**Background**

Much crop land lies in small, wet or sloping plots that a tractor can't enter. A spraying contractor who flies, washes and repairs its own machines needs an agricultural spraying quadcopter for such plots, most of which have no mains power nearby. The maker builds light farm machinery in metal and plastic, and expects to sell about 400 of these aircraft a year.

**Goals**

- Carry 22 L of spray liquid, and spray a tankful within 10 minutes.
- Cover a swath of 4 m from 2 m above the crop.
- Fly for at least 25 minutes between energy stops, with no charger or generator set taken to the field.
- Fold by hand, without tools, to stand on 1000 x 1000 mm in a pickup, no more than 750 mm high.
- Let one person take the tank out complete for washing, with one hand tool.
- Let the crew change a damaged blade, motor or motor controller in the field with hand keys.
- Have a stop switch on the aircraft that halts all drives. No single broken lead may stop the rotors in flight.

**Constraints**

- Dry mass: 35 kg at most, so that two people can lift it.
- Electrical supply: 51.8 V nominal, 42 to 58.8 V, like the contractor's other aircraft.
- The full tank must stay in its place under 3 g upward, as in a rebound, and when the aircraft lies upside down.
- Whatever hangs low must stand a 50 N push from crop or a hand.
- It works outdoors in rain, sun and crop chemicals, and is hosed down daily.
- Selling price: about 15,000 US dollars.
- The maker can't cut, laminate or mould carbon-fibre or carbon-filled material. Assembly is by hand, by a small team.

# The design

**What a full tank asks of four rotors**

At the brief's limit the aircraft takes off with 35 kg dry, 22 kg of liquid and 2 kg of fuel: 59 kg, 579 N, or 145 N a rotor. A 934 mm rotor is estimated to lift 140 N at 3450 rpm and 234 N at 4400 rpm. Four give 936 N, 1.6 times the weight; whether that leaves enough for steering and gusts is to be tested.

| Axis | Needs | Has |
|---|---|---|
| Rotor, direct drive | 5.3 N m in hover, 8.4 at full speed | motor: 6.2 N m rated, 11 peak |
| Rotor bearings, two 6001 | 234 N axial | about 2.4 kN static each |
| Arm fold, by hand | 234 N x 0.472 m = 110 N m, rear arm | lock collar, below |
| Pump, each | 1.6 L/min at 3 bar = 8 W | 0.1 N m at 3000 rpm = 31 W |

**Choices that set the layout**

| Question | Taken | Rejected, and why |
|---|---|---|
| Energy | petrol generator with a buffer battery | Battery alone: 6 kW for 25 min is 2.5 kWh, or 16 kg at 157 Wh/kg before any reserve, and it can't be charged at the field |
| Tank's place | dropped between two side beams | Hung under a closed frame: the aircraft would have to be raised to take it out |
| Fold | sideways, about vertical pins | Downward: the rear rotor lies 472 mm from its pin, and the pin only 450 above the ground |
| Fold lock | threaded collar over the joint | Latch beside the pin: the lug would press the 6 mm pin with 6 x 110,000 / (6 x 10²) = 1100 MPa |
| Tank hold-down | four bolts from the sides | Bolts into inserts in the tank: every tightening would load their hold in the soft plastic |

The tank's centre lies 54 mm ahead of the rotors' centre, the engine 200 behind it. If the aircraft balances when full, emptying the tank moves its balance back by 22 x 54 / 33 = 36 mm. The rear rotors take that up.

**Petrol, with a battery for the first minutes**

The generator gives 115 A at 52 V, 6 kW. Hovering at 140 N a rotor takes 4 x 5.1 N m x 361 rad/s = 7.4 kW at the shafts. The 10 Ah battery covers the difference until about half the tank is sprayed, then is charged again. If the engine stops, its 518 Wh, when full, give about 4 minutes, before losses, to land.

The fuel tank forms the tail's hood. Inside it is roughly 320 x 160 x 50 mm, 2.5 L or 1.85 kg. At an assumed 0.5 kg/kWh and 6.5 kW at the crankshaft that lasts 34 minutes.

**A lock that spares the hinge pin**

The collar screws onto the fixed half of the joint with M52 x 1.5. Its 50 mm bore bridges both halves, which measure 49.9, so it bears the arm's moment even when it works loose. At its flutes 110 N m bends it with 18 MPa, against 276. A spring catch clicks over 18 teeth on its rim and must be lifted by thumb before the collar turns back.

The arm is a bought carbon tube, 40 x 37. Where it leaves its sleeve it sees 234 N x 389 mm / 1683 mm³ = 54 MPa. Aluminium of the same size would add about 0.37 kg to the aircraft.

**Keeping a 24 kg tank in its seat**

The tank's shoulder rests on the beams. Four M8 bolts pass through the beams, and their plain 6 mm noses lie over ledges moulded in the tank's corners. At 3 g upward each carries 24 x 9.81 x 3 / 4 = 177 N. On a lever of 16 mm to the nut's first thread that bends the 6.5 mm core with 105 MPa, against about 345 for the steel. The bolts turn back with a 5 mm key.

**Spray in the downwash, and legs for a hard landing**

Each arm carries two 110-01 nozzles, 93 mm outside and 192 mm inside its rotor's axis, so the downwash drives the spray into the crop. Eight at 0.4 L/min and 3 bar give 3.2 L/min; two pumps can deliver 5. The bars are moulded channels: a 50 N push up or down at the far nozzle gives less than 20 MPa, against about 100 for moist nylon.

The legs are 22 x 1.5 tubes, which touch the ground at the skids' couplers. A level 3 g landing puts 434 N on each. On a lever of 192 mm to the corner that is 180 MPa, against 276.

**Blades that this shop can mould**

Carbon-filled nylon is ruled out by the maker's equipment. PPS-GF40 is stiff and takes up almost no water. The blades swing on sleeves for folding, and centrifugal force opens them. The pull at full speed is estimated at 5.4 kN, with 88 MPa at the bore's edge against a strength of 190. A weld line bears far less, so the mould's gate must lie at the root's end, which keeps the line off the loaded side of the bore.

**Materials and processes at 400 a year**

| Pieces | Material | Process | What it asks |
|---|---|---|---|
| Beams, cross members, arm sockets | 6061 box tube | saw, drill | crush spacers at the bolts |
| Decks, hatch lids, engine plate | 6061 sheet | laser | flat parts |
| Brackets, tank guides | 5052 sheet | laser, bend | bend radius equal to thickness |
| Legs, brace, skids | 6061 tube | bend, saw | 60 mm bend radius; bent as T4, then aged to T6 |
| Hinge, collar, motor parts | 6061 | turn, mill | round basic forms |
| Motor mount | 6061 profile | saw, mill | constant section |
| Controller housings, leg mounts, blade hubs | 6061 | mill | inner corners rounded for the cutter |
| Collar catches | 301 spring steel | laser, bend | |
| Spray and fuel tanks | HDPE | rotational moulding | even walls, blind inserts |
| Front cover | ASA | injection moulding | 3° draft |
| Spray bars, clips, couplers, controller lids | PA6-GF30 | injection moulding | draft; cross holes drilled later |
| Power boxes | PBT-GF30 V0 | injection moulding | lead holes drilled later |
| Blades | PPS-GF40 | injection moulding | cored root |
| Lamp lenses | PC | injection moulding | even wall |
| Shafts, pins, tank bolts | stainless steel | turn | |
| Gaskets | sponge | die cutting | flat rings |
| Circuit boards | FR4 | etch, fit parts, lacquer | |

The price aim settles the tanks: a rotational mould costs far less than a blow mould, and 400 a year wouldn't repay the dearer one. It also makes the pods and spray bars alike on all four arms, apart from the lamps' colours and the blades' hand.

Bought: engine with generator, rectifier, battery, radiators, motor kits, controllers, pumps, nozzles, flow meters, radars, avionics, carbon tubes.

**Leads and hoses past the folds**

Two power boards, front and rear, each feed two arms and are linked by a 16 mm² pair. They lie in closed boxes under hatches. The arm leads run inside the tubes, with two loose turns that give the fold its slack. Spray hoses pass outside, under the pin, and coolant hoses hang in a sag.

The stop switch has two poles. One carries the ignition's supply, so a broken lead there stops the engine but not the rotors. The other must open one line and ground a second before the rotors stop.

**Building and repairing**

The frame is built from the bottom decks up, wired while open, then closed. Landing gear, arms, pumps, fuel tank and engine follow, then cover and blades. The spray tank drops in last. Motor and controller come off with screws and plugs; no lead is cut. The controller is bonded into its housing, so the two are changed together.

**Check against the brief**

The model that follows doesn't have the doubled leads, the catches for the folded arms and the legs' thicker walls yet, and all three hold up its release.

- 22 L: estimated at 22.5 L, to be measured.
- Tankful within 10 minutes: met by the ratings, 6.9.
- 4 m swath: to be tested in the downwash.
- 25 minutes: 34 estimated, to be tested.
- Folded size: 870 x 850 x 660 on paper, with blades parked by hand and without the catches for the folded arms; to be checked on the first aircraft.
- Tank out with one tool: met, 5 mm key; hose and sensor unplug by hand.
- Field repairs with hand keys: met, but the screws need fresh thread lock when they go back.
- Stop switch: to be tested. It sits 134 mm from the middle line, so a hand must pass between turning rotors 301 mm apart; a way to work it from outside their reach has to be found.
- No single broken lead stops the rotors: missed. It holds for the switch's own leads, but each rotor has only one set of supply and signal leads. Every lead that a rotor depends on, its phases and the link between the boards included, must be doubled, so that either one can do the work alone; the room in the hinges and the added mass have to be worked out.
- Mass: 31 kg estimated without the doubled leads, the arms' catches and the legs' thicker walls, to be weighed with them.
- Supply: to be tested. The generator and its rectifier are rated for 60 V, 1.2 above a full battery's 58.8; ones for 58 V would fall 0.8 short. The rotors reach full speed only from 50 V up, where the generator holds the supply. At 42 V, with the engine stopped, they reach about 3700 rpm and lift 1.1 times the full weight; the lowest charge for a safe landing has to be worked out.
- Tank at 3 g, and upside down with a third of that load: the bolts hold; the plastic ledges are to be tested.
- 50 N push: the bar holds up and down; sideways pushes, the joints and the other hanging units are to be tested.
- Rain, sun, chemicals, washing: to be tested.
- Price: not costed, which must be done before release. Rotational moulding and like arm ends serve it.
- No carbon work: met, the tubes come cut and drilled.
- Assembly by hand: the hours are to be worked out.

Weak spots: blade fatigue and flutter need a spin test before flight. It must include repeated starts to full speed, and set the hours after which blades are replaced. With its collar undone an arm hangs on the 6 mm pin, so nobody may lift the aircraft by a folded arm. Someone will, so the frame needs a catch for each arm that snaps shut by itself as the arm folds in, and keeps such a lift off the pin; its strength and the folded size have to be worked out. A 3 g landing on two legs would bend them, with 360 MPa; their wall must grow to 2.5 mm, which gives 248 and adds about 0.4 kg. There is no contactor; pulling the battery plug isolates the battery. Some small plugs are told apart only by labels; those that do harm when swapped must be keyed. The four that carry the rotors' signals are keyed, since a swap could tip the aircraft at take-off: each has seven ways, three of them live, and a different one of the other four is blocked. Only its own socket lacks the pin there.

design.py (build123d, millimetres) builds the pieces and their assembly, and ends with product, the parts list, where each made piece names the folder of its shop programs. Its other words: bodies: what moves as one, the first standing still; joins: how the copies of a body hold; joints: a tree, each at 0 in the pose drawn; stops: copies that meet at the end of a range; cables: drawn only; order: each copy with the way it comes from, and how far; show: about six seconds of the product at work; limbs: a latch, tab or flap that bends as part of its piece; yearly: how many are made in a year; spec: the ratings, loads, sizes and flows of such a product; drives: what moves each axis; tools: tool points with their payload; balances: it walks, flies, swims or balances. Part 1 of 5:

FILE: design.py
import functools
import math

from build123d import *


# ---- Layout. The nose points to -y, and +x is the aircraft's left side.
ARM_Z = 450  # arm axes above the floor
MOTOR_PITCH = 1235  # rotor axis to rotor axis
ARM_ANGLE = {"front": 38, "rear": 37}  # from the x axis
ARM_LENGTH = {"front": 415, "rear": 502}  # rotor axis to the socket's end
ARMS = {"front left": (1, -1), "front right": (-1, -1), "rear left": (1, 1), "rear right": (-1, 1)}
CLEAR = {3: 3.4, 4: 4.5, 5: 5.5, 6: 6.6}  # clearance holes
WIDE_M4 = 5  # where a moulding's screws meet the decks
PITCH = {3: 0.5, 4: 0.7, 5: 0.8, 6: 1, 8: 1.25, 10: 1}
DRAFT = 1

# ---- Frame
BEAM_W, BEAM_H, BEAM_WALL, BEAM_L, BEAM_X = 20, 40, 1.5, 464, 158
BEAM_Z0, BEAM_Z1 = ARM_Z - BEAM_H / 2, ARM_Z + BEAM_H / 2
DECK_T = 2
BELLY_Z, DECK_Z = BEAM_Z0 - DECK_T, BEAM_Z1 + DECK_T
CROSS_L, CROSS_Y = 2 * BEAM_X - BEAM_W, {"front": -160, "rear": 130}
CROSS_BOLTS, CROSS_WAY_X, CROSS_WAY_D = (-135, -85, 85, 135), 109, 24
DECK_BOLT_Y, DECK_POSTS = {"front": (-222,), "rear": (52, 105, 222)}, {"front": (124, -324), "rear": (58, 262)}
SPACER_D, SPACER_HOLE = 8, 8.2  # a crush spacer drops through a tube's top wall and stands on its floor
ACCESS_D = 10  # screws and their key pass the belly decks
P_CLIP_Y, P_CLIP_Z, P_CLIP_DROP, P_CLIP_BORE, P_CLIP_TAB, NOSE_CLIP_Y = (-90, -10), 444, 26, 20, 3, -352
RAIL_SCREW_Y, RAIL_SCREW_Z = (70, 92), 454
FRONT_DECK = [(50, -366), (66, -350), (193, -311), (223, -271), (168, -150)]
REAR_DECK = [(168, 40), (168, 248), (174, 256), (147, 291), (90, 300)]
GROMMET_D, GROMMETS = 30, {"front": (124, -200), "rear": (129, 78)}
SOCKET_W, SOCKET_WALL, SOCKET_L = 40, 2.5, 170
NOSE_SCREWS = [(u, v) for u in (-9, -31) for v in (-11, 11)]
SOCKET_BOLTS = [(u, v) for u in (-118, -158) for v in (-12.5, 12.5)]
SOCKET_PINS, SOCKET_PIN_D, SOCKET_PIN_L = [(-138, v) for v in (-12.5, 12.5)], 6, 45  # they aim the arm and take its shear into the decks
ANTENNA_U, BOTTLE_BOLT = -81, (-90, -12)

# ---- Arm fold. u runs outward from the socket's end.
SPIGOT_L, SPIGOT_AF, SPIGOT_D = 40, 34.8, 47
SEAT_D, SEAT_L, KNUCKLE_D, PIVOT_U, PIVOT_V = 54, 2, 50, 30, 17
# The collar screws onto the nose and draws the sleeve's cone in, which takes up the play. Its bore bridges both knuckles and bears the arm's moment
LOCK_D, LOCK_PITCH, LOCK_U, LOCK_RELIEF_D, CONE_U = 52, 1.5, (4.5, 13), 49.6, 48.5  # M52 x 1.5
KNUCKLE_PLAY, LAND_U = 0.1, (17, 18)
# A sprung catch under the socket clicks over teeth on the collar's rim; the collar turns back only while a thumb lifts it
RATCHET_D, RATCHET_U, RATCHET_ROOT, RATCHET_TEETH, NOTCH_X, NOTCH_U, NOTCH_RAMP, NOTCH_R = 62, 10, 28.5, 18, (-1.7, 2.9), 10.5, 20, 1.3
CATCH_T, CATCH_R, CATCH_ANGLES, CATCH_KNEE_U, CATCH_PRESET, CATCH_LIFT = 0.8, 4, (17, 45), 8, 2, 7
CATCH_PLAN = [(16, -5), (16, 5), (6, 5), (1.5, 34), (1.5, 44), (4.5, 50), (4.5, 53)]  # half its width, and the run along it from its screws
PIN_D, PIN_PITCH, PIN_PLAY, PIN_RUN, PIN_L, PIN_THREAD, PIN_HEAD, PIN_KEY = 6, 0.75, 0.05, 6.2, 19.5, 6.5, (8, 5.4), (4, 3)
LUG_R, LUG_W, LUG_GAP, LUG_TOP, RELIEF_V, RELIEF_R, RELIEF_L = 6.5, 10, 2.5, 12, 7.3, 2.6, 15.6
# Two nested disc springs and a hard shim slide into the fork with 0.3 to spare. The pin screws into the far cheek with thread lock; its head runs in the near one,
# and a quarter turn after it touches, the discs press the lug on a friction washer with 1.2 kN, whatever the stack measures.
DISC_D, DISC_BORE, DISC_T, DISC_CONE, DISC_SET, DISC_SHIM = 12.5, 6.2, 0.7, 0.3, 0.2, (6.1, 12, 0.5)
CABLE_BORE, FOLD, COLLAR_TRAVEL = 18, 125.8, 52.5
SLEEVE_D, SLEEVE_END, TUBE_U = 46, 113, 60
SLEEVE_SCREWS, SLEEVE_SINK, BAND_U, BAND_DEPTH = (72, 100), 0.3, (106, 107.5), 0.4
TUBE_D, TUBE_BORE, TUBE_END = 40, 37, 40
LINER_BORE, LINER_L = 29, 53
COLLAR_D, COLLAR_U, COLLAR_FLUTES, FLUTE_D, FLUTE_DEPTH, FLUTE_U = 59, (4, 58), 12, 18, 1.5, 16
COLLAR_CORE, COLLAR_LIP, RING_CORD, RING_SEAT, RING_U = 50.4, 46.2, 2, 49.4, (53, 55.5)  # an O-ring brakes the collar on the sleeve
CLIP_X, HANGER_X, CLIP_T, HANGER_T, CLIP_WALL, CLIP_SCREW_Z, HOSE_Z = -243, (-92, -203), 8, 12, 3, -27, -40
RADIATOR_X, RADIATOR_W, RADIATOR_Z, RADIATOR_T, RADIATOR_SCREW_Y = (-350, -75), 115, -68, 26, 48
RADIATOR_NECK, COOLANT_D = (11, -75), 10

# ---- Pod. x runs outward from the rotor axis, z up from the arm axis.
MOUNT_L, MOUNT_D, MOUNT_TOP, MOUNT_FLANGE, POD_W = 92, 46, 24, 4, 64
MOUNT_SLIT, MOUNT_LUG, MOUNT_FOOT = 2, 9, -34
MOUNT_BORE, MOUNT_LEAD, JAW_TRAVEL = 40.05, 0.5, 0.8  # what is screwed to both jaws has slots over one of them
CLAMP_SCREWS, CLAMP_Z = (-36, -6, 26), -27.5
DROP_SCREWS = [(x, y) for x in (-18, 18) for y in (-5, 5)]
LENS_SCREWS = [(y, -29) for y in (-5, 5)]
POD_WAY_X, POD_WAY_D, POD_DRAIN, POD_DRAIN_D = 24, 18, (-66, 23), 3
HOUSING_X, HOUSING_TOP, HOUSING_FLOOR, FIN_Z, FIN_GAP, FIN_DEPTH = (-86, 46), 49, 27, (29, 35.5, 42), 3, 1.5
MOTOR_SCREWS = [(x, y) for x in (-24, 24) for y in (-27, 27)]
LID_SCREWS, LID_T = [(x, y) for x in (-80, -53) for y in (-26.5, 26.5)], 2.5
MOTOR_D, BASE_D, BASE_STEP, BASE_TOP = 104, 96, 52, 55
STATOR_D, STATOR_BORE, STATOR_Z, STATOR_L, SLOTS, MAGNETS = 96, 36, 59, 20, 36, 42
BEARING_D, BEARING_SEAT, SHAFT_D, BEARING_W, BEARING_Z = 28, 27.98, 12, 8, (51, 74)  # 6001 in an N7 seat
BASE_VENTS, BASE_VENT_R, BASE_VENT_D, PHASE_WAY = (66, 90, 114, 246, 270, 294), 40.5, 10, (-27, 0)
YOKE_Z, YOKE_BORE = (56, 85), 101
SKIRT_Z, SKIRT_BORE, SKIRT_TIGHT = 79.5, 97, 0.08  # the cap's skirt is pressed into the magnet ring
CAP_Z, CAP_RIM, CAP_TOP, CAP_VENTS, CAP_VENT_R, CAP_VENT_D = 83, 87, 89, 8, 36, 18
SHAFT_END, SHAFT_HEAD_D, SHAFT_HEAD_L, SHAFT_TIGHT = BEARING_Z[0] + 0.4, 16, 3, 0.04
SHAFT_TAP_L, SHAFT_WASHER = 14, (5.3, 15, 2)  # an end screw clamps both inner rings and the cap against the shaft's head
PILOT_D, PILOT_TOP = 20, 96  # the cap's boss grips the shaft and centres the blade hub
HUB_SCREWS = [(x, y) for x in (-11, 11) for y in (-11, 11)]
HUB_W, HUB_BLOCK, HUB_EAR, HUB_GAP, CLAMP_T, BLADE_PIVOT = 34, 38, 7, 15, 3, 39
PIVOT_D, PIVOT_SEAT_D, PIVOT_SEAT_L = 14, 14.1, 1.5  # hub and clamp take the blade's pull from its sleeve
ROOT_T, ROOT_R, ROOT_L, ROOT_DRAFT, BLADE_BORE, WASHER_D, WASHER_T = 12.5, 18, 14, 2, 14.2, 28, 0.5
WAVE_D, WAVE_BORE, WAVE_T, WAVE_H, WAVE_SHIM = 22, 15.2, 0.25, 0.9, (15, 22, 0.3)  # a wave washer, 1.6 high when free, presses the root with 35 N between two shims
BLADE_Z = CAP_TOP + HUB_EAR + WASHER_T + ROOT_T / 2
# The thick root is cored to even walls by slots that run with the pull: round the eye under both washers, and along the neck's underside
CORE_W, CORE_PITCH, CORE_WEB, CORE_SKIN, CORE_ARC, CORE_RUNS = 2.4, 6.4, 3.6, 4.4, 230, [(11.5, 110), (9, 110), (11, 100)]
# Blade sections: radius, chord, pitch angle, thickness, thickness at the edges, the leading edge's y, and the height of the section's middle.
# The thick root runs out into the aerofoil without a step, and the sections' middles lie on the line of the pull.
# A rotor lifts 140 N at 3450 rpm with 5.1 N m, and 234 N at 4400 rpm with 8.4 N m.
# A blade then pulls 3.3 and 5.4 kN: 35 and 49 MPa in the neck with its bending, 54 and 88 MPa at the edge of the bore, against a strength of 190.
# The sections are 9 to 11% thick and carry their mass well forward: flutter sets in near 5800 rpm, and at 5100 with a third of the shear modulus lost.
BLADE = [(BLADE_PIVOT + ROOT_L, 2 * ROOT_R, 0, ROOT_T, ROOT_T, ROOT_R, 0), (68, 36, 4, 11.4, 8, 17.5, 0), (88, 41, 13, 9.4, 3.2, 17, 0), (115, 58, 21, 7, 1.2, 18, 0),
         (150, 65, 20, 6, 1, 19, 0), (200, 62, 14, 5.9, 1, 18, 0), (260, 55, 9.5, 5.8, 1, 17, 0), (320, 47, 6.5, 5.3, 1, 15, 0), (380, 38, 4.5, 4.2, 1, 12, -0.5),
         (430, 30, 3.5, 2.9, 1, 9.5, -1.5), (467, 20, 3, 1.8, 1, 5, -4)]
PROPELLER_POSE = {"front left": 90, "front right": 92, "rear left": 89, "rear right": 91}  # from the arm
AEROFOIL = [(0, 0), (0.06, 0.68), (0.16, 0.98), (0.24, 1), (0.5, 0.6), (0.76, 0.22), (1, 0)]  # share of the chord, share of the thickness
CAMBER = 0.04
LENS_D, LENS_L, LENS_WALL, LENS_TAB, LENS_TAIL, LENS_TAIL_H = 46, 21, 2.2, 3, (-27.5, 11.5), 12

# ---- Spray bar
DROP_D, DROP_Z, DROP_CUP_D, DROP_FLANGE, DROP_CUP_Z = 22, (-234, -38), 27.5, 5, -72
DROP_BOLT_Z, Y_BOLT_Z, TEE_Y = -58, -220, -21
NOZZLE_X, Y_APEX, Y_FOOT, Y_CUP_TOP = (-192, 93), -237, -276, -209
Y_W, Y_H, Y_WALL, Y_BOSS_D, Y_BOSS_H = 20, 22, 2.5, 25, 24
NOZZLE_SEAT = Y_FOOT + Y_BOSS_H - 3

# ---- Landing gear
LEG_D, LEG_WALL, LEG_R, LEG_Y, KNEE_Z = 22, 1.5, 60, 181, 340
SKID_X, SKID_Z, SKID_CORNER_Y, COUPLER_Y = 265, 16, 412, 220
COUPLER_L, COUPLER_D, COUPLER_RIB_D, COUPLER_STOP, COUPLER_RIBS, COUPLER_SCREW = 76, 27.4, 32, 4, (-17, -8.5, 0, 8.5, 17), 29
LEG_FLANGE, LEG_BOSS_D, LEG_MOUNT_H, LEG_FLOOR, LEG_BOLT, LEG_CROSS = (30, 64, 7), 29, 38, 4, 24, 25
BRACE_D, BRACE_Z, BRACE_END, BRACE_GAP, BRACE_WAY = 20, 172, 70, 11.05, (-66, -20, -8)
TEE_RUN, TEE_BRANCH, TEE_WALL, TEE_GAP, TEE_EAR, TEE_BOSS, TEE_SCREW, TEE_PILOT = 22, 42, 3, 0.4, 4, 10, (18, 17), (18, -17)
RADAR_BOLT_X, RADAR_SCREW_X, RADAR_AHEAD, RADAR_BEHIND = 47, 25, 40, 56

# ---- Front cover. Faces are given by three corners on the left side, and mirrored.
COVER_Z, COVER_WALL, COVER_DRAFT, COVER_R = 425, 2.5, 3, 4
COVER_PLAN = [(0, -359), (70, -357), (198, -317), (231, -272), (174, -145), (0, -145)]
COVER_FACES = [[(85, -300, 507), (215, -295, 486), (90, -170, 536)], [(69, -354, 475), (198, -314, 479), (85, -300, 507)]]
CROWN_PLAN = [(0, -375), (55, -375), (73, -356), (104, -250), (104, -145), (0, -145)]
CROWN_FACES = [[(0, -372, 490), (57, -372, 490), (0, -338, 524)], [(85, -300, 507), (92, -170, 535), (77, -170, 551)],
               [(55, -372, 490), (72, -353, 478), (69, -335, 523)]]
CROWN_RIDGE, CROWN_R = [(0, -335, 534), (0, -169, 563)], 250
COVER_RIB_PITCH, COVER_RIB_H, COVER_RIB_TOP = 9, 0.7, 469
COVER_SCREWS = [(x * side, y) for x, y in ((140, -308), (181, -205)) for side in (-1, 1)]
# The electronics lie in a dry room: a rib inside the cover, and its rear wall, bear on a gasket that runs round them on the deck
DRY_PLAN, DRY_RIB, DRY_DRAFT = [(0, -345), (62, -345), (100, -333), (147, -284), (147, -150), (0, -150)], 1.2, 0.5

# ---- Spray tank, about its middle plane
TANK_Y, TANK_WALL, TANK_FLOOR = -54, 3, 100
TANK_BELLY, TANK_CORNER, TANK_KEEL, TANK_BELLY_R = (146, 91), 22, 20, 16
TANK_HEAD, TANK_HEAD_TOP, TANK_HEAD_BEVEL, TANK_HEAD_R = (180, 74), 568, 12, 9
TANK_LEDGE, TANK_LEDGE_Z, TANK_LEDGE_DEPTH = (-104, 50), 544, 34  # beside the handle
TANK_CHANNEL, TANK_CHANNEL_Z, TANK_CHANNEL_DEPTH = (-70, 70), (225, 405), 8  # stiffens the belly's wide walls
TANK_NICHE, TANK_NICHE_TOP, TANK_NICHE_DEPTH = (-72, 72), 205, 21  # keeps outlet and sensor clear of the frame as the tank is lifted out
HANDLE, HANDLE_SECTION = [(-172, 548), (-118, 633), (22, 633), (58, 572)], (24, 26)
NECK_AT, NECK_TILT, NECK_D, NECK_THREAD, NECK_PITCH, NECK_L, NECK_MOUTH = (129, 624), 25, 134, 124, 6, 18, 106
FILLER_D, FILLER_DOME_D, FILLER_L = 140, 100, 16
GASKET_T, GASKET_FREE, FILLER_GASKET, FUEL_GASKET = 2, 3, (111, 126), (30, 45.5)  # rings of closed-cell sponge on narrow lands, as squeezed and as cut
RIB_H, RIB_CREST, RIB_FLANK, RIB_PLAY, RIB_TOP = 0.5, 0.25, 15, 0.13, -0.45  # threads of both necks, in pitches
OUTLET_AT, OUTLET_D, LEVEL_AT, LEVEL_D = (40, 134), 20, (-40, 134), 14
BUSH_T, BUSH_FLANGE = 2, 1.5  # rubber bushes in the tanks' walls
TANK_FEET = [(x, y) for x in (-92, 92) for y in (-56, 56)]
GUIDE_W, GUIDE_FLANGE, GUIDE_DEPTH, GUIDE_GAP, GUIDE_HOLE = 232, 22, 80, 3.5, 11.5  # guides before and behind the belly
PAD, PAD_X, PAD_Z = (30, 66, 5), 97, 385  # sponge pads on them hold the tank without play
# Four bolts lock the tank down. Each is tightened in a rivet nut in a beam's inner wall, with its head flush in the outer wall;
# its nose lies over a ledge that a rebate forms in the belly's corner, under the shoulder and behind the beam
TANK_BOLT_Y, TANK_BOLT_HOLE, TANK_BOLT_HEAD, TANK_BOLT_KEY = 62, 11, (10.4, 8.5), (5, 4)
TANK_BOLT_D, TANK_BOLT_L, TANK_BOLT_THREAD, TANK_BOLT_RELIEF, TANK_BOLT_NOSE, TANK_BOLT_PLAY = 8, 25, 14, 2, 6, 1
BEAM_NUT_HEAD, BEAM_NUT_L, BEAM_NUT_THREAD, BEAM_NUT_NECK = (12, 0.6), 11.4, 8, 9  # M8 rivet nut, as set
REBATE_DEPTH, REBATE_Y, REBATE_Z = 15, 48, ARM_Z - TANK_BOLT_NOSE / 2 - TANK_BOLT_PLAY
INSERT_D, INSERT_L, INSERT_THREAD = 9, 11, 9  # blind inserts in moulded pockets: the wall runs unbroken over them

# ---- Fuel tank, which forms the tail's hood
CUSHION_D, CUSHION_H = 15, 10
FUEL_Z, FUEL_WALL, FUEL_R = DECK_Z + CUSHION_H, 2.5, 8
FUEL_PLAN = [(0, 125), (166, 125), (166, 262), (140, 290), (0, 290)]
FUEL_FACES = [[(165, 125, 523), (165, 270, 509), (80, 125, 551)]]
FUEL_CROWN_PLAN = [(0, 135), (94, 135), (94, 279), (0, 279)]
FUEL_CROWN_FACES = [[(0, 128, 568), (70, 128, 568), (0, 200, 568)], [(0, 222, 568), (70, 222, 568), (0, 280, 546)], [(72, 128, 568), (92, 128, 548), (72, 200, 568)]]
FUEL_NECK_Y, FUEL_NECK_D, FUEL_NECK_PITCH, FUEL_NECK_TOP, FUEL_MOUTH, FUEL_CAP_D, FUEL_CAP_L = 192, 44, 4, 586, 25, 50, 12
FUEL_SCREWS = [(x * side, y) for x, y in ((130, 176), (94, 266)) for side in (-1, 1)]
FUEL_OUTLET, FUEL_OUTLET_D = (0, 504), 12

# ---- Equipment
SHEET_T, STOUT_T = 2, 3  # brackets; each is bent to a radius of its thickness
BATTERY, BATTERY_Y, BATTERY_Z = (200, 72, 126), 82, 434
BATTERY_SCREWS = [(x, BATTERY_Y + y) for x in (-110, 110) for y in (-27, 27)]
PLUG_X, PLUG_NOSE, KILL_AT, KILL_D = 78, (20, 40, 18), (-134, 52), 6
ENGINE_Y, ENGINE_MOUNT_H, ENGINE_PLATE_T, CYLINDER_Z = 200, 20, 4, 275
ENGINE_MOUNTS = [(x * side, y) for x, y in ((108, 158), (56, 284)) for side in (-1, 1)]
ENGINE_SCREWS = [(x, y) for x in (-38, 38) for y in (-38, 38)]
ENGINE_TOP = BELLY_Z - ENGINE_MOUNT_H - ENGINE_PLATE_T
# The rectifier hangs under the rear top deck, in slots that take up the length of its leads, and slides out at the tail
RECTIFIER, RECTIFIER_Y, RECTIFIER_SLOT, RECTIFIER_WINDOW = (96, 52, 34), 272, 4, (37, 251, 279)
RECTIFIER_SCREWS, RECTIFIER_Z, RECTIFIER_FRONT = [(x, y) for x in (-41, 41) for y in (-16, 16)], BEAM_Z1 - RECTIFIER[2], RECTIFIER_Y - RECTIFIER[1] / 2
RECTIFIER_PORTS, RECTIFIER_PORT_L = [(-20, -1), (-8, -14)], 14  # coolant in and out
PUMP_Y, PUMP_Z, PORT_X, PUMP_BACK, PUMP_SCREW_X, METER_Z, METER_SCREW_X, SUCTION_Z = -245, 326, 86, 32, (20, 72), 396, (76, 96), 258
PUMP_BRACKET_W, PUMP_BRACKET_SCREWS = 208, [(x, -195) for x in (-80, 0, 80)]
CAMERA_Y, CAMERA_Z, CAMERA_SCREW_X, CAMERA_BRACKET_SCREWS = -286, 366, 18, [(x, -252) for x in (-18, 18)]
COOLANT_PUMP_AT, COOLANT_BRACKET_X, COOLANT_BRACKET_SCREWS = (90, -305, 318), 118, [(100, -313), (100, -297)]
BOTTLE_U, BOTTLE_D = -64, 36
WHIP_AT, WHIP_D = (-190, -232), 6
BOARD_T, STANDOFF_L, STANDOFF_D = 1.6, 10, 4.2  # boards stand on standoffs that are clinched flush into the decks
POWER_BOARD, POWER_BOARD_Y, POWER_BOARD_T = (108, 78), {"front": -285, "rear": 186}, 3
POWER_HOLES = [(x, y) for x in (-47, 47) for y in (-19, 20)]
TERMINAL_X = 32
TERMINALS = {"battery": [(TERMINAL_X, -30), (TERMINAL_X, -8)], "link": [(-TERMINAL_X, -30), (-TERMINAL_X, -8)], "feed": [(12, -2), (-12, -2)],
             "left": [(TERMINAL_X, 30), (TERMINAL_X, 10)], "right": [(-TERMINAL_X, 30), (-TERMINAL_X, 10)]}  # plus, minus; left and right feed the arms
LEAD_WAYS = {"battery": 0, "link": 180, "feed": 90, "left": 0, "right": 180, "outlets": 90}  # the way that each pair leaves
TERMINAL_W, TERMINAL_H, TERMINAL_HOLE, TERMINAL_PIN = 13, 8, 1.5, 1.13
TERMINAL_PINS = [(2.54 * x, 2.54 * y) for x in range(-2, 3) for y in range(-2, 3)]  # press-fit pins on the 2.54 grid
LUGS = {"Cable lug": (12, 2, 24, 7.5, 11), "Arm lug": (9.5, 1.7, 18, 5.5, 8)}  # 16 and 6 mm2: the palm's width and thickness, screw to end, the tube's diameter and length
AUX_AT, AUX_WAY_X, AUX_WAY_Z = [(8, -33), (-8, -33)], (49, 31), 29  # two fused outlets, and where their leads leave the box
# Each power board lies in a box under a hatch in the top deck. A lug passes its hole in the wall, and the grommet that is on its lead seals it.
# The lid is screwed to the deck, and its gasket bears on the box's rim; fuses, terminals and the board itself come out through the hatch
BOX, BOX_R, BOX_WALL, BOX_WAY_D, BOX_FOOT_D, BOX_NUT_D, WEEP_AT, WEEP_D = (126, 85), 3, 2, 14, 5, 9, (0, -30), 2
SEAL_W, SEAL_FREE, SEAL_T = 6, 5, 3.5  # sponge gaskets of the lids and the cover: their width, and their thickness as cut and as squeezed
HATCH_LID, HATCH_SCREWS = (158, 102), [(x, y) for x in (-72, 72) for y in (-30, 0, 30)]
HUB_BOARD, HUB_BOARD_Y = (150, 76), -194
HUB_HOLES = [(x, y) for x in (-70, 70) for y in (-33, 14)]
HUB_SOCKETS = {"supply": (48, -2), "converter": (42, -28), "left pump": (48, 28), "right pump": (-48, 28), "controller": (0, -31), "radio": (-42, -31),
               "front left": (30, 8), "rear left": (30, 20), "front right": (-48, -18), "rear right": (-48, -8), "left meter": (30, 31),
               "right meter": (-30, 31), "level": (-48, 3), "radars": (14, 31), "camera": (14, 20), "coolant pump": (14, 9), "engine": (-48, 14),
               "stop": (-66, 28), "monitor": (8, -22)}
# Every lead enters the dry room through one of two split seals, in a hole of its own: outward, rearward, diameter
LANES = {1: {"supply": (-5.5, 0.5, 4.5), "flight supply": (-0.5, -4, 4.5), "front left": (-6, -7, 3), "rear left": (-2, 8.5, 3), "satellite": (-1.5, -9.5, 2),
             "left pump": (8, -3, 4), "left meter": (-8, 5.5, 3), "camera": (4, -8, 3), "coolant pump": (1, 2, 3), "radars": (7, 4, 3)},
         -1: {"whip": (7, -7, 2), "front right": (-6, -7, 3), "rear right": (-2, 9.5, 3), "satellite": (-1.5, -9.5, 2), "right pump": (8, -2, 4),
              "right meter": (-7, 7, 3), "level": (3, -9, 3), "engine": (4, 8.5, 3), "stop": (8, 4, 3)}}
BREATHER_AT, BREATHER_D = (96, -298), 6.4
CONTROLLER_AT, MODULE_AT, RADIO_AT, FLIGHT_SUPPLY_AT = (0, -264), (112, -252), (-112, -252), (0, -314)


# ---- Features. Each acts on the part that is being built.
def turned(profile, at=Plane.XY, mode=Mode.ADD):
    """Revolves (radius, z) corners about the plane's normal."""
    with BuildSketch(Plane(at.origin, at.x_dir, -at.y_dir)) as section:
        Polygon(*profile, align=None)
    revolve(section.sketch, Axis(at.origin, at.z_dir), mode=mode)


def rod(start, end, d, mode=Mode.ADD):
    way = Vector(end) - Vector(start)
    with BuildSketch(Plane(start, z_dir=way)) as section:
        Circle(d / 2)
    extrude(section.sketch, way.length, mode=mode)


def prism(sketch, z0, z1, at=Plane.XY, mode=Mode.ADD, taper=0):
    """Extrudes a flat sketch from z0 to z1 along the plane's normal."""
    for face in (at.offset(z0) * sketch).faces():
        way = at.z_dir * math.copysign(1, z1 - z0)
        extrude(face if face.normal_at().dot(way) > 0 else -face, abs(z1 - z0), taper=taper, mode=mode)


def outline(corners, r=0):
    with BuildSketch() as sketch:
        Polygon(*corners, align=None)
        if r:
            fillet(sketch.vertices(), r)
    return sketch.sketch


def oblong(x0, x1, y0, y1, r=0):
    return outline([(x0, y0), (x1, y0), (x1, y1), (x0, y1)], r)


def block(x, y, z, r=0, mode=Mode.ADD, taper=0):
    prism(oblong(*sorted(x), *sorted(y), r), *z, mode=mode, taper=taper)


def holes(places, d, z0, z1, at=Plane.XY, mode=Mode.SUBTRACT):
    with BuildSketch(at.offset(min(z0, z1))) as pattern:
        with Locations(*places):
            Circle(d / 2)
    extrude(pattern.sketch, abs(z1 - z0), mode=mode)


def cone(place, d, z0, z1, draft=DRAFT, mode=Mode.ADD):
    """A boss or cored hole of diameter d at z0, which narrows toward z1."""
    turned([(0, z0), (d / 2, z0), (d / 2 - slope(draft) * abs(z1 - z0), z1), (0, z1)], Plane((*place, 0), (1, 0, 0), (0, 0, 1)), mode)


def pipe(corners, bend_r, d, bore=0):
    with BuildLine() as path:
        FilletPolyline(*corners, radius=bend_r)
    with BuildSketch(Plane(corners[0], z_dir=Vector(corners[1]) - Vector(corners[0]))) as section:
        Circle(d / 2)
        if bore:
            Circle(bore / 2, mode=Mode.SUBTRACT)
    sweep(section.sketch, path.wire())


def helical_rib(crest_r, root_r, pitch, top, turns):
    """A moulded right-hand thread that runs down from top."""
    crest, start = RIB_CREST * pitch / 2, top - pitch * turns
    foot = crest + slope(RIB_FLANK) * abs(crest_r - root_r)
    with BuildPart() as rib:
        with BuildLine() as path:
            Helix(pitch, pitch * turns, crest_r, (0, 0, start))
        with BuildSketch(Plane.XZ):
            Polygon((crest_r, start - crest), (crest_r, start + crest), (root_r, start + foot), (root_r, start - foot), align=None)
        sweep(path=path.wire(), is_frenet=True)
    return rib.part


def neck_core(d, pitch):
    return d - 2 * RIB_H * pitch


def neck_thread(d, pitch):
    return helical_rib(d / 2, neck_core(d, pitch) / 2 - 0.3, pitch, RIB_TOP * pitch, 2)


def cap_thread(d, pitch):
    """It bears under the neck's thread when the gasket is squeezed."""
    bite = (RIB_H - RIB_PLAY) * pitch
    return helical_rib(d / 2 - bite, d / 2 + RIB_PLAY * pitch + 0.4, pitch, (RIB_TOP - RIB_CREST) * pitch - GASKET_T - slope(RIB_FLANK) * bite - 0.03, 1)


def slope(angle):
    return math.tan(math.radians(angle))


def polar(r, angle):
    return r * math.cos(math.radians(angle)), r * math.sin(math.radians(angle))


def both_sides(corners):
    """The whole outline from the corners of its left half."""
    return [*corners, *((-x, y) for x, y in reversed(corners) if x)]


def pair(x, y):
    return [(-x, y), (x, y)]


def skirts(plan, z, draft):
    """Three corners for each side of a plan, leaning in by the draft."""
    for (x0, y0), (x1, y1) in zip(plan, plan[1:]):
        inward = Vector(y0 - y1, x1 - x0, 0).normalized() * slope(draft) + Vector(0, 0, 1)
        yield [Vector(x0, y0, z), Vector(x1, y1, z), Vector(x0, y0, z) + inward * 10]


def level(z):
    return [(0, 0, z), (1, 0, z), (0, 1, z)]


def faceted(faces, middle, inset=0, mirrors=((1, 1), (-1, 1))):
    """The convex body round middle that the faces and their mirror images bound, each moved in by inset."""
    with BuildPart() as body:
        with Locations(middle):
            Box(700, 700, 900)
        for sx, sy in mirrors:
            for face in faces:
                a, b, c = (Vector(sx * p.X, sy * p.Y, p.Z) for p in map(Vector, face))
                normal = (b - a).cross(c - a).normalized()
                inward = normal * math.copysign(1, normal.dot(Vector(middle) - a))
                split(bisect_by=Plane(a + inward * inset, z_dir=inward))
    return body.part


def rounded(body, r, above=-math.inf):
    return body.solid().fillet(r, [edge for edge in body.edges() if edge.center().Z > above])


# ---- Frames of reference
def arm_frame(arm):
    """On the arm's axis under the rotor; x points outward."""
    sx, sy = ARMS[arm]
    dx, dy = polar(1, ARM_ANGLE[arm.split()[0]])
    return Location(Plane((sx * MOTOR_PITCH / 2, sy * MOTOR_PITCH / 2, ARM_Z), (sx * dx, sy * dy, 0), (0, 0, 1)))


def socket_frame(arm):
    return arm_frame(arm) * Pos(-ARM_LENGTH[arm.split()[0]], 0, 0)


def hand(arm):
    """1 where the rotor turns anticlockwise, seen from above; that arm folds clockwise."""
    return ARMS[arm][0] * ARMS[arm][1]


def hinge_frame(arm):
    """At the socket's end; z points outward, x to the side that the arm folds to, y along the pin."""
    return socket_frame(arm) * Location(Plane((0, 0, 0), (0, -hand(arm), 0), (1, 0, 0)))


def spot(frame, *point):
    return tuple(round(v, 3) for v in (frame * Pos(*point)).position)


def heading(frame, *way):
    return tuple(round(v, 6) for v in (frame * Pos(*way)).position - frame.position)


def facing(point, way):
    """Stands a piece on the point with its z along way."""
    return Location(Plane(point, z_dir=way))


def leg_path():
    return [Vector(BEAM_X, -LEG_Y, BELLY_Z - LEG_FLOOR), Vector(BEAM_X, -LEG_Y, KNEE_Z), Vector(SKID_X, -SKID_CORNER_Y, SKID_Z),
            Vector(SKID_X, COUPLER_STOP / 2 - COUPLER_Y - COUPLER_STOP, SKID_Z)]


def tee_plane(side=1):
    """Where the brace meets a front leg: x along the brace, y along the leg."""
    _, knee, corner, _ = leg_path()
    down = (corner - knee).normalized()
    at = knee + down * ((BRACE_Z - knee.Z) / down.Z)
    along = (Vector(BRACE_WAY) - down * down.dot(Vector(BRACE_WAY))).normalized()
    at, along, down = (Vector(side * v.X, v.Y, v.Z) for v in (at, along, down))
    return Plane(at, along, along.cross(down))


def brace_path():
    left, right = tee_plane(1), tee_plane(-1)
    return [tee.origin + tee.x_dir * run for tee, run in ((left, BRACE_GAP), (left, BRACE_END), (right, BRACE_END), (right, BRACE_GAP))]


BRACE_MIDDLE = Vector(0, brace_path()[1].Y, brace_path()[1].Z)
NECK = Plane(Pos(NECK_AT[0], 0, NECK_AT[1]) * Rot(0, NECK_TILT, 0))


# ---- Cover and tanks
@functools.cache
def cover_body(inset=0):
    """The cover's envelope; with inset, the room inside it."""
    floor = level(COVER_Z - inset - (1 if inset else 0))
    wings = faceted([*skirts(COVER_PLAN, COVER_Z, COVER_DRAFT), *COVER_FACES, floor], (0, -250, 460), inset)
    low, high = map(Vector, CROWN_RIDGE)
    along = (high - low).normalized()
    centre = low - Vector(1, 0, 0).cross(along) * CROWN_R
    with BuildPart() as crown:
        add(faceted([*skirts(CROWN_PLAN, COVER_Z, COVER_DRAFT), *CROWN_FACES, floor], (0, -250, 460), inset))
        rod(centre - along * 150, centre + along * 300, 2 * (CROWN_R - inset), Mode.INTERSECT)
    with BuildPart() as body:
        for shape in (wings, crown.part):
            add(rounded(shape, COVER_R - inset, COVER_Z + 1))
    return body.part


def cover_ribs():
    """Fine upright ribs on the cheeks and flanks."""
    for first in (1, 3):
        a, b, top = list(skirts(COVER_PLAN, COVER_Z, COVER_DRAFT))[first]
        along, up = (b - a).normalized(), (top - a) * ((COVER_RIB_TOP - COVER_Z) / 10)
        out = Vector(along.Y, -along.X, 0)
        count = int((b - a).length / COVER_RIB_PITCH) - 2
        for k in range(count):
            foot = (a + b) / 2 + along * COVER_RIB_PITCH * (k - (count - 1) / 2)
            corners = [foot + along * u + out * v for u, v in ((-3, -0.5), (3, -0.5), (1.2, COVER_RIB_H), (-1.2, COVER_RIB_H))]
            rib = Solid.extrude(Face(Wire.make_polygon(corners)), up)
            yield from (rib, rib.mirror(Plane.YZ))


def cover_notches():
    """The ways out for the front arms and the frame."""
    with BuildPart() as notches:
        half = SOCKET_W / 2 + 1
        for arm in ("front left", "front right"):
            notch = outline([(-half - 3, -30), (half + 3, -30), (half, BEAM_H / 2 + 1), (-half, BEAM_H / 2 + 1)])
            prism(notch, -125, -80, Plane(socket_frame(arm) * Plane.YZ.location))
        half = BEAM_X + BEAM_W / 2 + 1
        notch = outline([(-half - 3, COVER_Z - 5), (half + 3, COVER_Z - 5), (half, DECK_Z + SEAL_T), (-half, DECK_Z + SEAL_T)])
        prism(notch, -COVER_PLAN[-1][1] - 2, -COVER_PLAN[-1][1] + 14, Plane.XZ)
    return notches.part


def sealing_rib():
    plan, foot = [*DRY_PLAN[:-2], (DRY_PLAN[-2][0], COVER_PLAN[-1][1])], DECK_Z + SEAL_T
    with BuildPart() as rib:
        for side, mode in ((1, Mode.ADD), (-1, Mode.SUBTRACT)):
            add(faceted(list(skirts(plan, foot, -side * DRY_DRAFT)), (0, -250, 460), -side * DRY_RIB / 2), mode=mode)
        split(bisect_by=Plane.XY.offset(foot))
        add(cover_body(COVER_WALL / 2), mode=Mode.INTERSECT)
    return rib.part


def make_front_cover():
    with BuildPart() as bosses:  # with seats for M4 inserts, cored up to the wall
        for x, y in COVER_SCREWS:
            turned([(r, DECK_Z + z) for r, z in ((2.5, 0), (4.5, 0), (5.1, 60), (1.9, 60), (2.4, 10), (2.5, 10))], Plane((x, y, 0), (1, 0, 0), (0, 0, 1)))
        add(cover_body(COVER_WALL / 2), mode=Mode.INTERSECT)
    with BuildPart() as cover:
        add(cover_body())
        add(list(cover_ribs()))
        add(cover_body(COVER_WALL), mode=Mode.SUBTRACT)
        add([bosses.part, sealing_rib()])
        add(cover_notches(), mode=Mode.SUBTRACT)
    return cover.part


def hollowed(body, wall):
    """A rotationally moulded shell: the wall lies evenly on the mould."""
    with BuildPart() as shell:
        add(body)
        add(body.solid().offset_3d(None, -wall), mode=Mode.SUBTRACT)
    return shell.part


def insert_seats(places, z, wall):
    """Pockets for blind inserts in a floor at z; the wall closes over each."""
    with BuildPart(mode=Mode.PRIVATE) as bosses:
        holes(places, INSERT_D + 2 * wall, z + 1, z + INSERT_L + wall, mode=Mode.ADD)
        fillet(bosses.edges().group_by(Axis.Z)[-1], wall)
    add(bosses.part)
    holes(places, INSERT_D, z, z + INSERT_L)


NICHE_Y = TANK_BELLY[1] - TANK_NICHE_DEPTH


@functools.cache
def tank_body():
    (bx, by), (hx, hy), quarters = TANK_BELLY, TANK_HEAD, [(1, 1), (-1, 1), (1, -1), (-1, -1)]
    keel, bevel = TANK_FLOOR + TANK_KEEL, TANK_HEAD_TOP - TANK_HEAD_BEVEL
    belly = [*skirts([(bx, 0), (bx, by - TANK_CORNER), (bx - TANK_CORNER, by), (0, by)], 0, 0), level(TANK_FLOOR), level(BEAM_Z1 + 50),
             [(bx, 0, keel), (bx, 1, keel), (bx - TANK_KEEL, 0, TANK_FLOOR)], [(0, by, BEAM_Z0), (1, by, BEAM_Z0), (0, hy - 4, BEAM_Z1)]]
    head = [*skirts([(hx, 0), (hx, hy), (0, hy)], 0, 0), level(BEAM_Z1), level(TANK_HEAD_TOP),
            [(0, hy, bevel), (1, hy, bevel), (0, hy - 2 * TANK_HEAD_BEVEL, TANK_HEAD_TOP)]]
    with BuildPart() as neck:
        turned([(0, -98), (NECK_D / 2, -98), (NECK_D / 2, -NECK_L), (0, -NECK_L)], NECK)
        fillet(neck.edges().filter_by(GeomType.CIRCLE), 4)
        holes([(0, 0)], neck_core(NECK_THREAD, NECK_PITCH), -30, 0, NECK, Mode.ADD)
    with BuildPart() as handle:
        with BuildLine(Plane.XZ) as path:
            FilletPolyline(*HANDLE, radius=22)
        start = path.wire().position_at(0)
        with BuildSketch(Plane(start, (0, 1, 0), path.wire().tangent_at(0))):
            RectangleRounded(HANDLE_SECTION[1], HANDLE_SECTION[0], 7)
        sweep(path=path.wire())
        block((-hx + 4, hx), (-hy, hy), (bevel - 12, 700), mode=Mode.INTERSECT)
    with BuildPart() as recesses:
        prism(oblong(*TANK_LEDGE, TANK_LEDGE_Z, TANK_HEAD_TOP + 40, 14), hy + 1, hy - TANK_LEDGE_DEPTH, Plane.XZ, taper=10)
        prism(oblong(*TANK_CHANNEL, *TANK_CHANNEL_Z, 24), by + 1, by - TANK_CHANNEL_DEPTH, Plane.XZ, taper=45)
        fillet([edge for edge in recesses.edges() if any(abs(edge.center().Y + y) < 0.01 for y in (hy - TANK_LEDGE_DEPTH, by - TANK_CHANNEL_DEPTH))], 5)
        mirror(about=Plane.XZ)
    with BuildPart() as niche:
        prism(oblong(*TANK_NICHE, TANK_FLOOR - 50, TANK_NICHE_TOP, 26), by + 1, NICHE_Y, Plane.XZ, taper=25)
        fillet(niche.edges().group_by(Axis.Y)[-1], 5)
    with BuildPart() as rebates:  # they open along the mould's pull, and end inside the head
        prism(oblong(bx - REBATE_DEPTH, hx, REBATE_Z, BEAM_Z1 + 20, 5), REBATE_Y, by + 1, Plane.XZ, taper=-DRAFT)
        fillet(rebates.edges().group_by(Axis.Y)[-1], 4)
        mirror(about=Plane.XZ)
        mirror(about=Plane.YZ)
    with BuildPart() as body:
        add(rounded(faceted(belly, (0, 0, 300), mirrors=quarters), TANK_BELLY_R))
        add(rebates.part, mode=Mode.SUBTRACT)
        fillet(body.edges(Select.NEW), 4)
        add(rounded(faceted(head, (0, 0, 520), mirrors=quarters), TANK_HEAD_R))
        add([recesses.part, niche.part], mode=Mode.SUBTRACT)
        fillet(body.edges(Select.NEW), 4)
        add(neck.part)
        add(handle.part)
    return body.part


def filler_thread():
    return NECK * Rot(0, 0, 90) * neck_thread(NECK_THREAD, NECK_PITCH)


def make_spray_tank():
    with BuildPart() as tank:
        add(hollowed(tank_body(), TANK_WALL))
        add(filler_thread())
        holes([(0, 0)], NECK_MOUTH, -8, 1, NECK)
        for place, d in ((OUTLET_AT, OUTLET_D), (LEVEL_AT, LEVEL_D)):
            holes([place], d, NICHE_Y - 6, NICHE_Y + 1, Plane.XZ)
        insert_seats(TANK_FEET, TANK_FLOOR, TANK_WALL)
    return tank.part


@functools.cache
def fuel_body():
    with BuildPart() as body:
        add(rounded(faceted([*skirts(FUEL_PLAN, FUEL_Z, 2), *FUEL_FACES, level(FUEL_Z), level(556)], (0, 200, 500)), FUEL_R))
        add(rounded(faceted([*skirts(FUEL_CROWN_PLAN, 500, 2), *FUEL_CROWN_FACES, level(500)], (0, 200, 530)), FUEL_R))
        holes([(0, FUEL_NECK_Y)], neck_core(FUEL_NECK_D, FUEL_NECK_PITCH), 550, FUEL_NECK_TOP, mode=Mode.ADD)
    return body.part


def fuel_thread():
    return Pos(0, FUEL_NECK_Y, FUEL_NECK_TOP) * neck_thread(FUEL_NECK_D, FUEL_NECK_PITCH)

def make_fuel_tank():
    with BuildPart() as tank:
        add(hollowed(fuel_body(), FUEL_WALL))
        add(fuel_thread())
        holes([(0, FUEL_NECK_Y)], FUEL_MOUTH, FUEL_NECK_TOP - 6, FUEL_NECK_TOP + 1)
        insert_seats(FUEL_SCREWS, FUEL_Z, FUEL_WALL)
        holes([FUEL_OUTLET], FUEL_OUTLET_D, -FUEL_PLAN[-1][1] - 1, -FUEL_PLAN[-1][1] + 8, Plane.XZ)
    return tank.part


# ---- Blades. The pivot is the origin; the leading edge is toward +y on the anticlockwise blade.
def blade_line(row, up):
    """Points on one section: up is 1 on its upper face, -1 on its lower, 0 on its camber line."""
    radius, chord, angle, thickness, edge, y, z = row
    (run, drop), inset = polar(chord, angle), abs(up) * slope(ROOT_DRAFT) * edge / 2
    camber = CAMBER * chord * min(1, 2 * (1 - edge / thickness))
    return [Vector(radius - BLADE_PIVOT, y - inset - (run - 2 * inset) * f, z + drop * (0.45 - f) + camber * (4 * f * (1 - f) - 0.75) + up * (edge + (thickness - edge) * t) / 2)
            for f, t in AEROFOIL]


def blade_section(row):
    upper, middle, lower = (blade_line(row, up) for up in (1, 0, -1))
    steps = [f for f, _ in AEROFOIL]
    return Face(Wire([Edge.make_spline(upper, parameters=steps), Edge.make_line(upper[-1], middle[-1]), Edge.make_line(middle[-1], lower[-1]),
                      Edge.make_spline(lower, parameters=steps), Edge.make_line(lower[0], middle[0]), Edge.make_line(middle[0], upper[0])]))


@functools.cache
def solid_blade():
    with BuildSketch() as root:
        Circle(ROOT_R)
        Rectangle(2 * ROOT_L, 2 * ROOT_R, align=(Align.MIN, Align.CENTER))
    with BuildPart() as blade:
        for side in (1, -1):
            prism(root.sketch, 0, side * ROOT_T / 2, taper=ROOT_DRAFT)
        split(bisect_by=Plane.YZ.offset(ROOT_L), keep=Keep.BOTTOM)
        loft([blade_section(row) for row in BLADE])
    return blade.part


@functools.cache
def neck_slots():
    """Their floors follow the blade's upper face."""
    with BuildSketch() as plan:
        for k in range(-2, 3):
            start, end = CORE_RUNS[abs(k)]
            with Locations(((start + end) / 2, k * CORE_PITCH)):
                SlotCenterToCenter(end - start, CORE_W)
    with BuildPart() as slots:
        prism(plan.sketch, -ROOT_T / 2 - CORE_SKIN - 6, ROOT_T / 2, taper=DRAFT / 2)
        add(Pos(0, 0, -CORE_SKIN) * solid_blade(), mode=Mode.INTERSECT)
    return slots.part


@functools.cache
def make_blade_ccw():
    with BuildSketch() as groove:
        SlotArc(CenterArc((0, 0), 2 * CORE_PITCH, 180 - CORE_ARC / 2, CORE_ARC, mode=Mode.PRIVATE), CORE_W)
    with BuildPart() as blade:
        add(solid_blade())
        add(neck_slots(), mode=Mode.SUBTRACT)
        for side in (1, -1):
            prism(groove.sketch, side * ROOT_T / 2, side * CORE_WEB / 2, mode=Mode.SUBTRACT, taper=DRAFT / 2)
        holes([(0, 0)], BLADE_BORE, -ROOT_T, ROOT_T)
    return blade.part


def make_blade_cw():
    with BuildPart() as blade:
        add(mirror(make_blade_ccw(), Plane.XZ, mode=Mode.PRIVATE))
    return blade.part


# ---- Frame
def box_section(w, h, wall):
    with BuildSketch() as section:
        RectangleRounded(w, h, wall)
        Rectangle(w - 2 * wall, h - 2 * wall, mode=Mode.SUBTRACT)
    return section.sketch


def leg_bolts(end):
    return [(side * BEAM_X, (-LEG_Y if end == "front" else LEG_Y) + dy) for side in (-1, 1) for dy in (-LEG_BOLT, LEG_BOLT)]


def on_sockets(end, places):
    return [spot(socket_frame(f"{end} {side}"), u, v, 0)[:2] for side in ("left", "right") for u, v in places]


def frame_bolts(end):
    """The bolts that pass through both decks and end in a nut. Each has a spacer inside the tube that it passes."""
    return [*on_sockets(end, SOCKET_BOLTS), *((x, CROSS_Y[end]) for x in CROSS_BOLTS), *(at for y in DECK_BOLT_Y[end] for at in pair(BEAM_X, y))]


def shifted(places, x, y):
    return [(u + x, v + y) for u, v in places]


BEAM_BOLTS = [*(y * side for y in (LEG_Y - LEG_BOLT, LEG_Y + LEG_BOLT) for side in (-1, 1)), *DECK_BOLT_Y["front"], *DECK_BOLT_Y["rear"]]
BEAM_PILOTS = [(y, z - ARM_Z) for ys, z in ((P_CLIP_Y, P_CLIP_Z), (RAIL_SCREW_Y, RAIL_SCREW_Z)) for y in ys]
BEAM_NUTS = [(TANK_Y + y, 0) for y in (-TANK_BOLT_Y, TANK_BOLT_Y)]
TAPPING_PILOT, TAPPING_CLEAR, CLINCH_HOLE, RIVET_NUT_HOLE = 2.8, 3.8, 5.4, 6
BELLY_CLINCH = [*PUMP_BRACKET_SCREWS, *CAMERA_BRACKET_SCREWS, *COOLANT_BRACKET_SCREWS]
GUIDE_SCREWS = {end: pair(CROSS_BOLTS[2], TANK_Y + way * (TANK_BELLY[1] + GUIDE_GAP + GUIDE_HOLE)) for end, way in (("front", -1), ("rear", 1))}


def spacer_holes(places):
    holes(places, CLEAR[4], -BEAM_H, 0)
    holes(places, SPACER_HOLE, 0, BEAM_H)


def make_side_beam():
    with BuildPart() as beam:
        prism(box_section(BEAM_W, BEAM_H, BEAM_WALL), -BEAM_L / 2, BEAM_L / 2, Plane.XZ)
        spacer_holes([(0, y) for y in BEAM_BOLTS])
        holes(BEAM_PILOTS, TAPPING_PILOT, -BEAM_W, BEAM_W, Plane.YZ)
        holes(BEAM_NUTS, TANK_BOLT_HOLE, -BEAM_W, BEAM_W, Plane.YZ)
    return beam.part


def tank_bolt_profile(relief=TANK_BOLT_RELIEF):
    """From the nose to the head's top; the head bears on z = 0."""
    r, nose, head, top = TANK_BOLT_D / 2, TANK_BOLT_NOSE / 2, TANK_BOLT_HEAD[0] / 2, TANK_BOLT_HEAD[1]
    neck = [(r, -relief), (nose, -relief), (nose, 0)] if relief else [(r, 0)]
    return [(nose - 1, -TANK_BOLT_L), (nose, 1 - TANK_BOLT_L), (nose, nose - r - TANK_BOLT_THREAD), (r, -TANK_BOLT_THREAD), *neck,
            (head - 0.5, 0), (head, 0.5), (head, top - 0.4), (head - 0.4, top)]


def make_tank_bolt():
    top, (key, deep) = TANK_BOLT_HEAD[1], TANK_BOLT_KEY
    with BuildPart() as bolt:
        turned([(0, -TANK_BOLT_L), *tank_bolt_profile(), (0, top)])
        turned([(0, top), (key / 2, top), (key / 2, top - deep - 0.5), (0, top - deep - 0.5 - key / 2 / slope(70))], mode=Mode.SUBTRACT)
        prism(hexagon(key), top, top - deep, mode=Mode.SUBTRACT)
    return bolt.part


def make_cross_member():
    with BuildPart() as member:
        prism(box_section(BEAM_W, BEAM_H, BEAM_WALL), -CROSS_L / 2, CROSS_L / 2, Plane.YZ)
        spacer_holes([(x, 0) for x in CROSS_BOLTS])
        holes(pair(CROSS_WAY_X, 0), CROSS_WAY_D, -BEAM_W, BEAM_W, Plane.XZ)
    return member.part


def make_arm_socket():
    with BuildPart() as socket:
        prism(box_section(SOCKET_W, SOCKET_W, SOCKET_WALL), -SOCKET_L, 0, Plane.YZ)
        holes(NOSE_SCREWS, CLEAR[4], -SOCKET_W, SOCKET_W)
        spacer_holes(SOCKET_BOLTS)
        holes(SOCKET_PINS, SOCKET_PIN_D, -SOCKET_W, SOCKET_W)
        holes([(ANTENNA_U, 0)], 10, 0, SOCKET_W)  # M10 x 1 for the antenna; at the rear the deck covers it
        holes([BOTTLE_BOLT], CLEAR[4], -SOCKET_W, SOCKET_W, Plane.XZ)  # at the rear it drains the socket
    return socket.part


def deck(end, corners=None):
    with BuildPart() as plate:
        prism(outline(both_sides(corners or (FRONT_DECK if end == "front" else REAR_DECK)), 3), 0, DECK_T)
        holes([*frame_bolts(end), *leg_bolts(end), *pair(*DECK_POSTS[end])], CLEAR[4], 0, DECK_T)
        holes(on_sockets(end, SOCKET_PINS), SOCKET_PIN_D, 0, DECK_T)
    return plate.part


def belly_deck(end):
    with BuildPart() as plate:
        add(deck(end))
        holes(shifted(POWER_HOLES, 0, POWER_BOARD_Y[end]), STANDOFF_D, 0, DECK_T)
        holes(shifted([WEEP_AT], 0, POWER_BOARD_Y[end]), CLEAR[4], 0, DECK_T)
        holes(COVER_SCREWS if end == "front" else FUEL_SCREWS, ACCESS_D, 0, DECK_T)
        holes(pair(*GROMMETS[end]), GROMMET_D, 0, DECK_T)
    return plate.part


def cut_hatch(end):
    prism(Pos(0, POWER_BOARD_Y[end]) * hatch(), 0, DECK_T, mode=Mode.SUBTRACT)
    holes(shifted(HATCH_SCREWS, 0, POWER_BOARD_Y[end]), CLINCH_HOLE, 0, DECK_T)


def make_front_belly_deck():
    with BuildPart() as plate:
        add(belly_deck("front"))
        holes(BELLY_CLINCH, CLINCH_HOLE, 0, DECK_T)
        holes([WHIP_AT], CLEAR[WHIP_D], 0, DECK_T)
        holes([(0, NOSE_CLIP_Y)], TAPPING_PILOT, 0, DECK_T)
    return plate.part


def make_front_top_deck():
    with BuildPart() as plate:
        add(deck("front", [*FRONT_DECK[:-1], (FRONT_DECK[-1][0], DRY_PLAN[-1][1] + SEAL_W / 2)]))
        cut_hatch("front")
        holes([BREATHER_AT], BREATHER_D, 0, DECK_T)
        holes(COVER_SCREWS, WIDE_M4, 0, DECK_T)
        holes(shifted(HUB_HOLES, 0, HUB_BOARD_Y), STANDOFF_D, 0, DECK_T)
        holes(pair(*GROMMETS["front"]), GROMMET_D, 0, DECK_T)
    return plate.part


def make_rear_belly_deck():
    with BuildPart() as plate:
        add(belly_deck("rear"))
        holes(GUIDE_SCREWS["rear"], CLINCH_HOLE, 0, DECK_T)
        holes(ENGINE_MOUNTS, CLEAR[6], 0, DECK_T)
        block((-RECTIFIER_WINDOW[0], RECTIFIER_WINDOW[0]), (RECTIFIER_WINDOW[1], REAR_DECK[-1][1] + 10), (0, DECK_T), 5, Mode.SUBTRACT)
        block((-72, 72), (BATTERY_Y - 18, BATTERY_Y + 26), (0, DECK_T), 10, Mode.SUBTRACT)  # lets air and rain past the battery
    return plate.part


def make_rear_top_deck():
    with BuildSketch() as slots:
        with Locations(*shifted(RECTIFIER_SCREWS, 0, RECTIFIER_Y)):
            SlotCenterToCenter(RECTIFIER_SLOT, CLEAR[4], rotation=90)
    with BuildPart() as plate:
        add(deck("rear"))
        cut_hatch("rear")
        prism(slots.sketch, 0, DECK_T, mode=Mode.SUBTRACT)
        block((-BATTERY[0] / 2 - 1.5, BATTERY[0] / 2 + 1.5), (0, BATTERY_Y + BATTERY[1] / 2 + 1.5), (0, DECK_T), 3, Mode.SUBTRACT)
        holes(FUEL_SCREWS, WIDE_M4, 0, DECK_T)
        holes(BATTERY_SCREWS, CLINCH_HOLE, 0, DECK_T)
        holes([GROMMETS["rear"]], GROMMET_D, 0, DECK_T)
        holes([KILL_AT], KILL_D + 0.4, 0, DECK_T)
    return plate.part


def make_engine_plate():
    (ax, ay), (bx, by) = ENGINE_MOUNTS[1], ENGINE_MOUNTS[3]
    with BuildPart() as plate:
        prism(outline(both_sides([(ax + 13, ay - 13), (ax + 13, ay + 14), (bx + 14, by - 40), (bx + 14, by + 13)]), 10), 0, ENGINE_PLATE_T)
        holes([*ENGINE_MOUNTS, *shifted(ENGINE_SCREWS, 0, ENGINE_Y)], CLEAR[6], 0, ENGINE_PLATE_T)
        holes([(0, ENGINE_Y)], 70, 0, ENGINE_PLATE_T)
        block((-RECTIFIER_WINDOW[0], RECTIFIER_WINDOW[0]), RECTIFIER_WINDOW[1:], (0, ENGINE_PLATE_T), 5, Mode.SUBTRACT)
    return plate.part


# ---- Brackets: the flange lies on z = 0 and runs toward +y; the web stands on its edge, with its outer face at y = 0.
def bracket(width, flange, web, flange_holes, web_holes, t):
    with BuildPart() as angle:
        with BuildSketch(Plane.YZ):
            Polygon((0, 0), (flange, 0), (flange, t), (t, t), (t, web), (0, web), align=None)
            fillet(vertices().sort_by_distance((0, 0, 0))[0], 2 * t)
            fillet(vertices().sort_by_distance((t, t, 0))[0], t)
        extrude(amount=width / 2, both=True)
        with BuildSketch(Plane.XY.offset(-1)):
            RectangleRounded(width, 2 * flange, 5)
        extrude(amount=web + 2, mode=Mode.INTERSECT)
        with BuildSketch(Plane.XZ.offset(1)):
            RectangleRounded(width, 2 * web, 5)
        extrude(amount=-flange - 2, mode=Mode.INTERSECT)
        holes(flange_holes, CLEAR[4], 0, t)
        if web_holes:
            holes(web_holes, CLEAR[4], -t, 0, Plane.XZ)
    return angle.part


PUMP_WEB_Y, COOLANT_SCREW_Z = PUMP_Y + PUMP_BACK, (-10, 10)
RADAR_SCREW_Y, RADAR_SCREW_Z = RADAR_AHEAD + 30, 14
# Width, flange, web, holes in the flange, holes in the web, thickness.
BRACKETS = {
    "pump": (PUMP_BRACKET_W, 28, BELLY_Z - PUMP_Z + 14, shifted(PUMP_BRACKET_SCREWS, 0, -PUMP_WEB_Y),
             [p for xs, z in ((PUMP_SCREW_X, PUMP_Z), (METER_SCREW_X, METER_Z)) for x in xs for p in pair(x, BELLY_Z - z)], SHEET_T),
    "camera": (52, 42, BELLY_Z - CAMERA_Z + 10, shifted(CAMERA_BRACKET_SCREWS, 0, -CAMERA_Y), pair(CAMERA_SCREW_X, BELLY_Z - CAMERA_Z), STOUT_T),
    "coolant": (38, 27, BELLY_Z - COOLANT_PUMP_AT[2] + 19, [(y - COOLANT_PUMP_AT[1], COOLANT_BRACKET_X - x) for x, y in COOLANT_BRACKET_SCREWS],
                [(0, BELLY_Z - COOLANT_PUMP_AT[2] + z) for z in COOLANT_SCREW_Z], STOUT_T),
    "radar": (112, RADAR_AHEAD + RADAR_BEHIND, RADAR_SCREW_Z + 10, [*pair(RADAR_BOLT_X, RADAR_AHEAD), *pair(RADAR_SCREW_X, RADAR_SCREW_Y)],
              pair(RADAR_SCREW_X, RADAR_SCREW_Z), SHEET_T),
    "guide": (GUIDE_W, GUIDE_FLANGE, GUIDE_DEPTH, pair(CROSS_BOLTS[2], GUIDE_HOLE), [], SHEET_T),
}


def make_pump_bracket():
    return bracket(*BRACKETS["pump"])


def make_camera_bracket():
    return bracket(*BRACKETS["camera"])


def make_coolant_pump_bracket():
    return bracket(*BRACKETS["coolant"])


def make_radar_bracket():
    return bracket(*BRACKETS["radar"])


def make_tank_guide():
    return bracket(*BRACKETS["guide"])


# ---- Landing gear
LEG_RIVET_Y = COUPLER_Y + COUPLER_SCREW


@functools.cache
def make_leg_left():
    with BuildPart() as leg:
        pipe(leg_path(), LEG_R, LEG_D, LEG_D - 2 * LEG_WALL)
        holes([(-LEG_Y, BELLY_Z - LEG_CROSS)], CLEAR[4], BEAM_X - LEG_D, BEAM_X + LEG_D, Plane.YZ)
        holes([(SKID_X, -LEG_RIVET_Y)], TAPPING_PILOT, SKID_Z, SKID_Z + LEG_D)
    return leg.part


def make_leg_right():
    with BuildPart() as leg:
        add(mirror(make_leg_left(), Plane.YZ, mode=Mode.PRIVATE))
    return leg.part


SKID_L = 2 * COUPLER_Y - COUPLER_STOP


def make_skid_tube():
    with BuildPart() as skid:
        holes([(0, 0)], LEG_D, -SKID_L / 2, SKID_L / 2, Plane.XZ, Mode.ADD)
        holes([(0, 0)], LEG_D - 2 * LEG_WALL, -SKID_L / 2, SKID_L / 2, Plane.XZ)
        holes([(0, side * (COUPLER_Y - COUPLER_SCREW)) for side in (-1, 1)], TAPPING_PILOT, 0, LEG_D)
    return skid.part
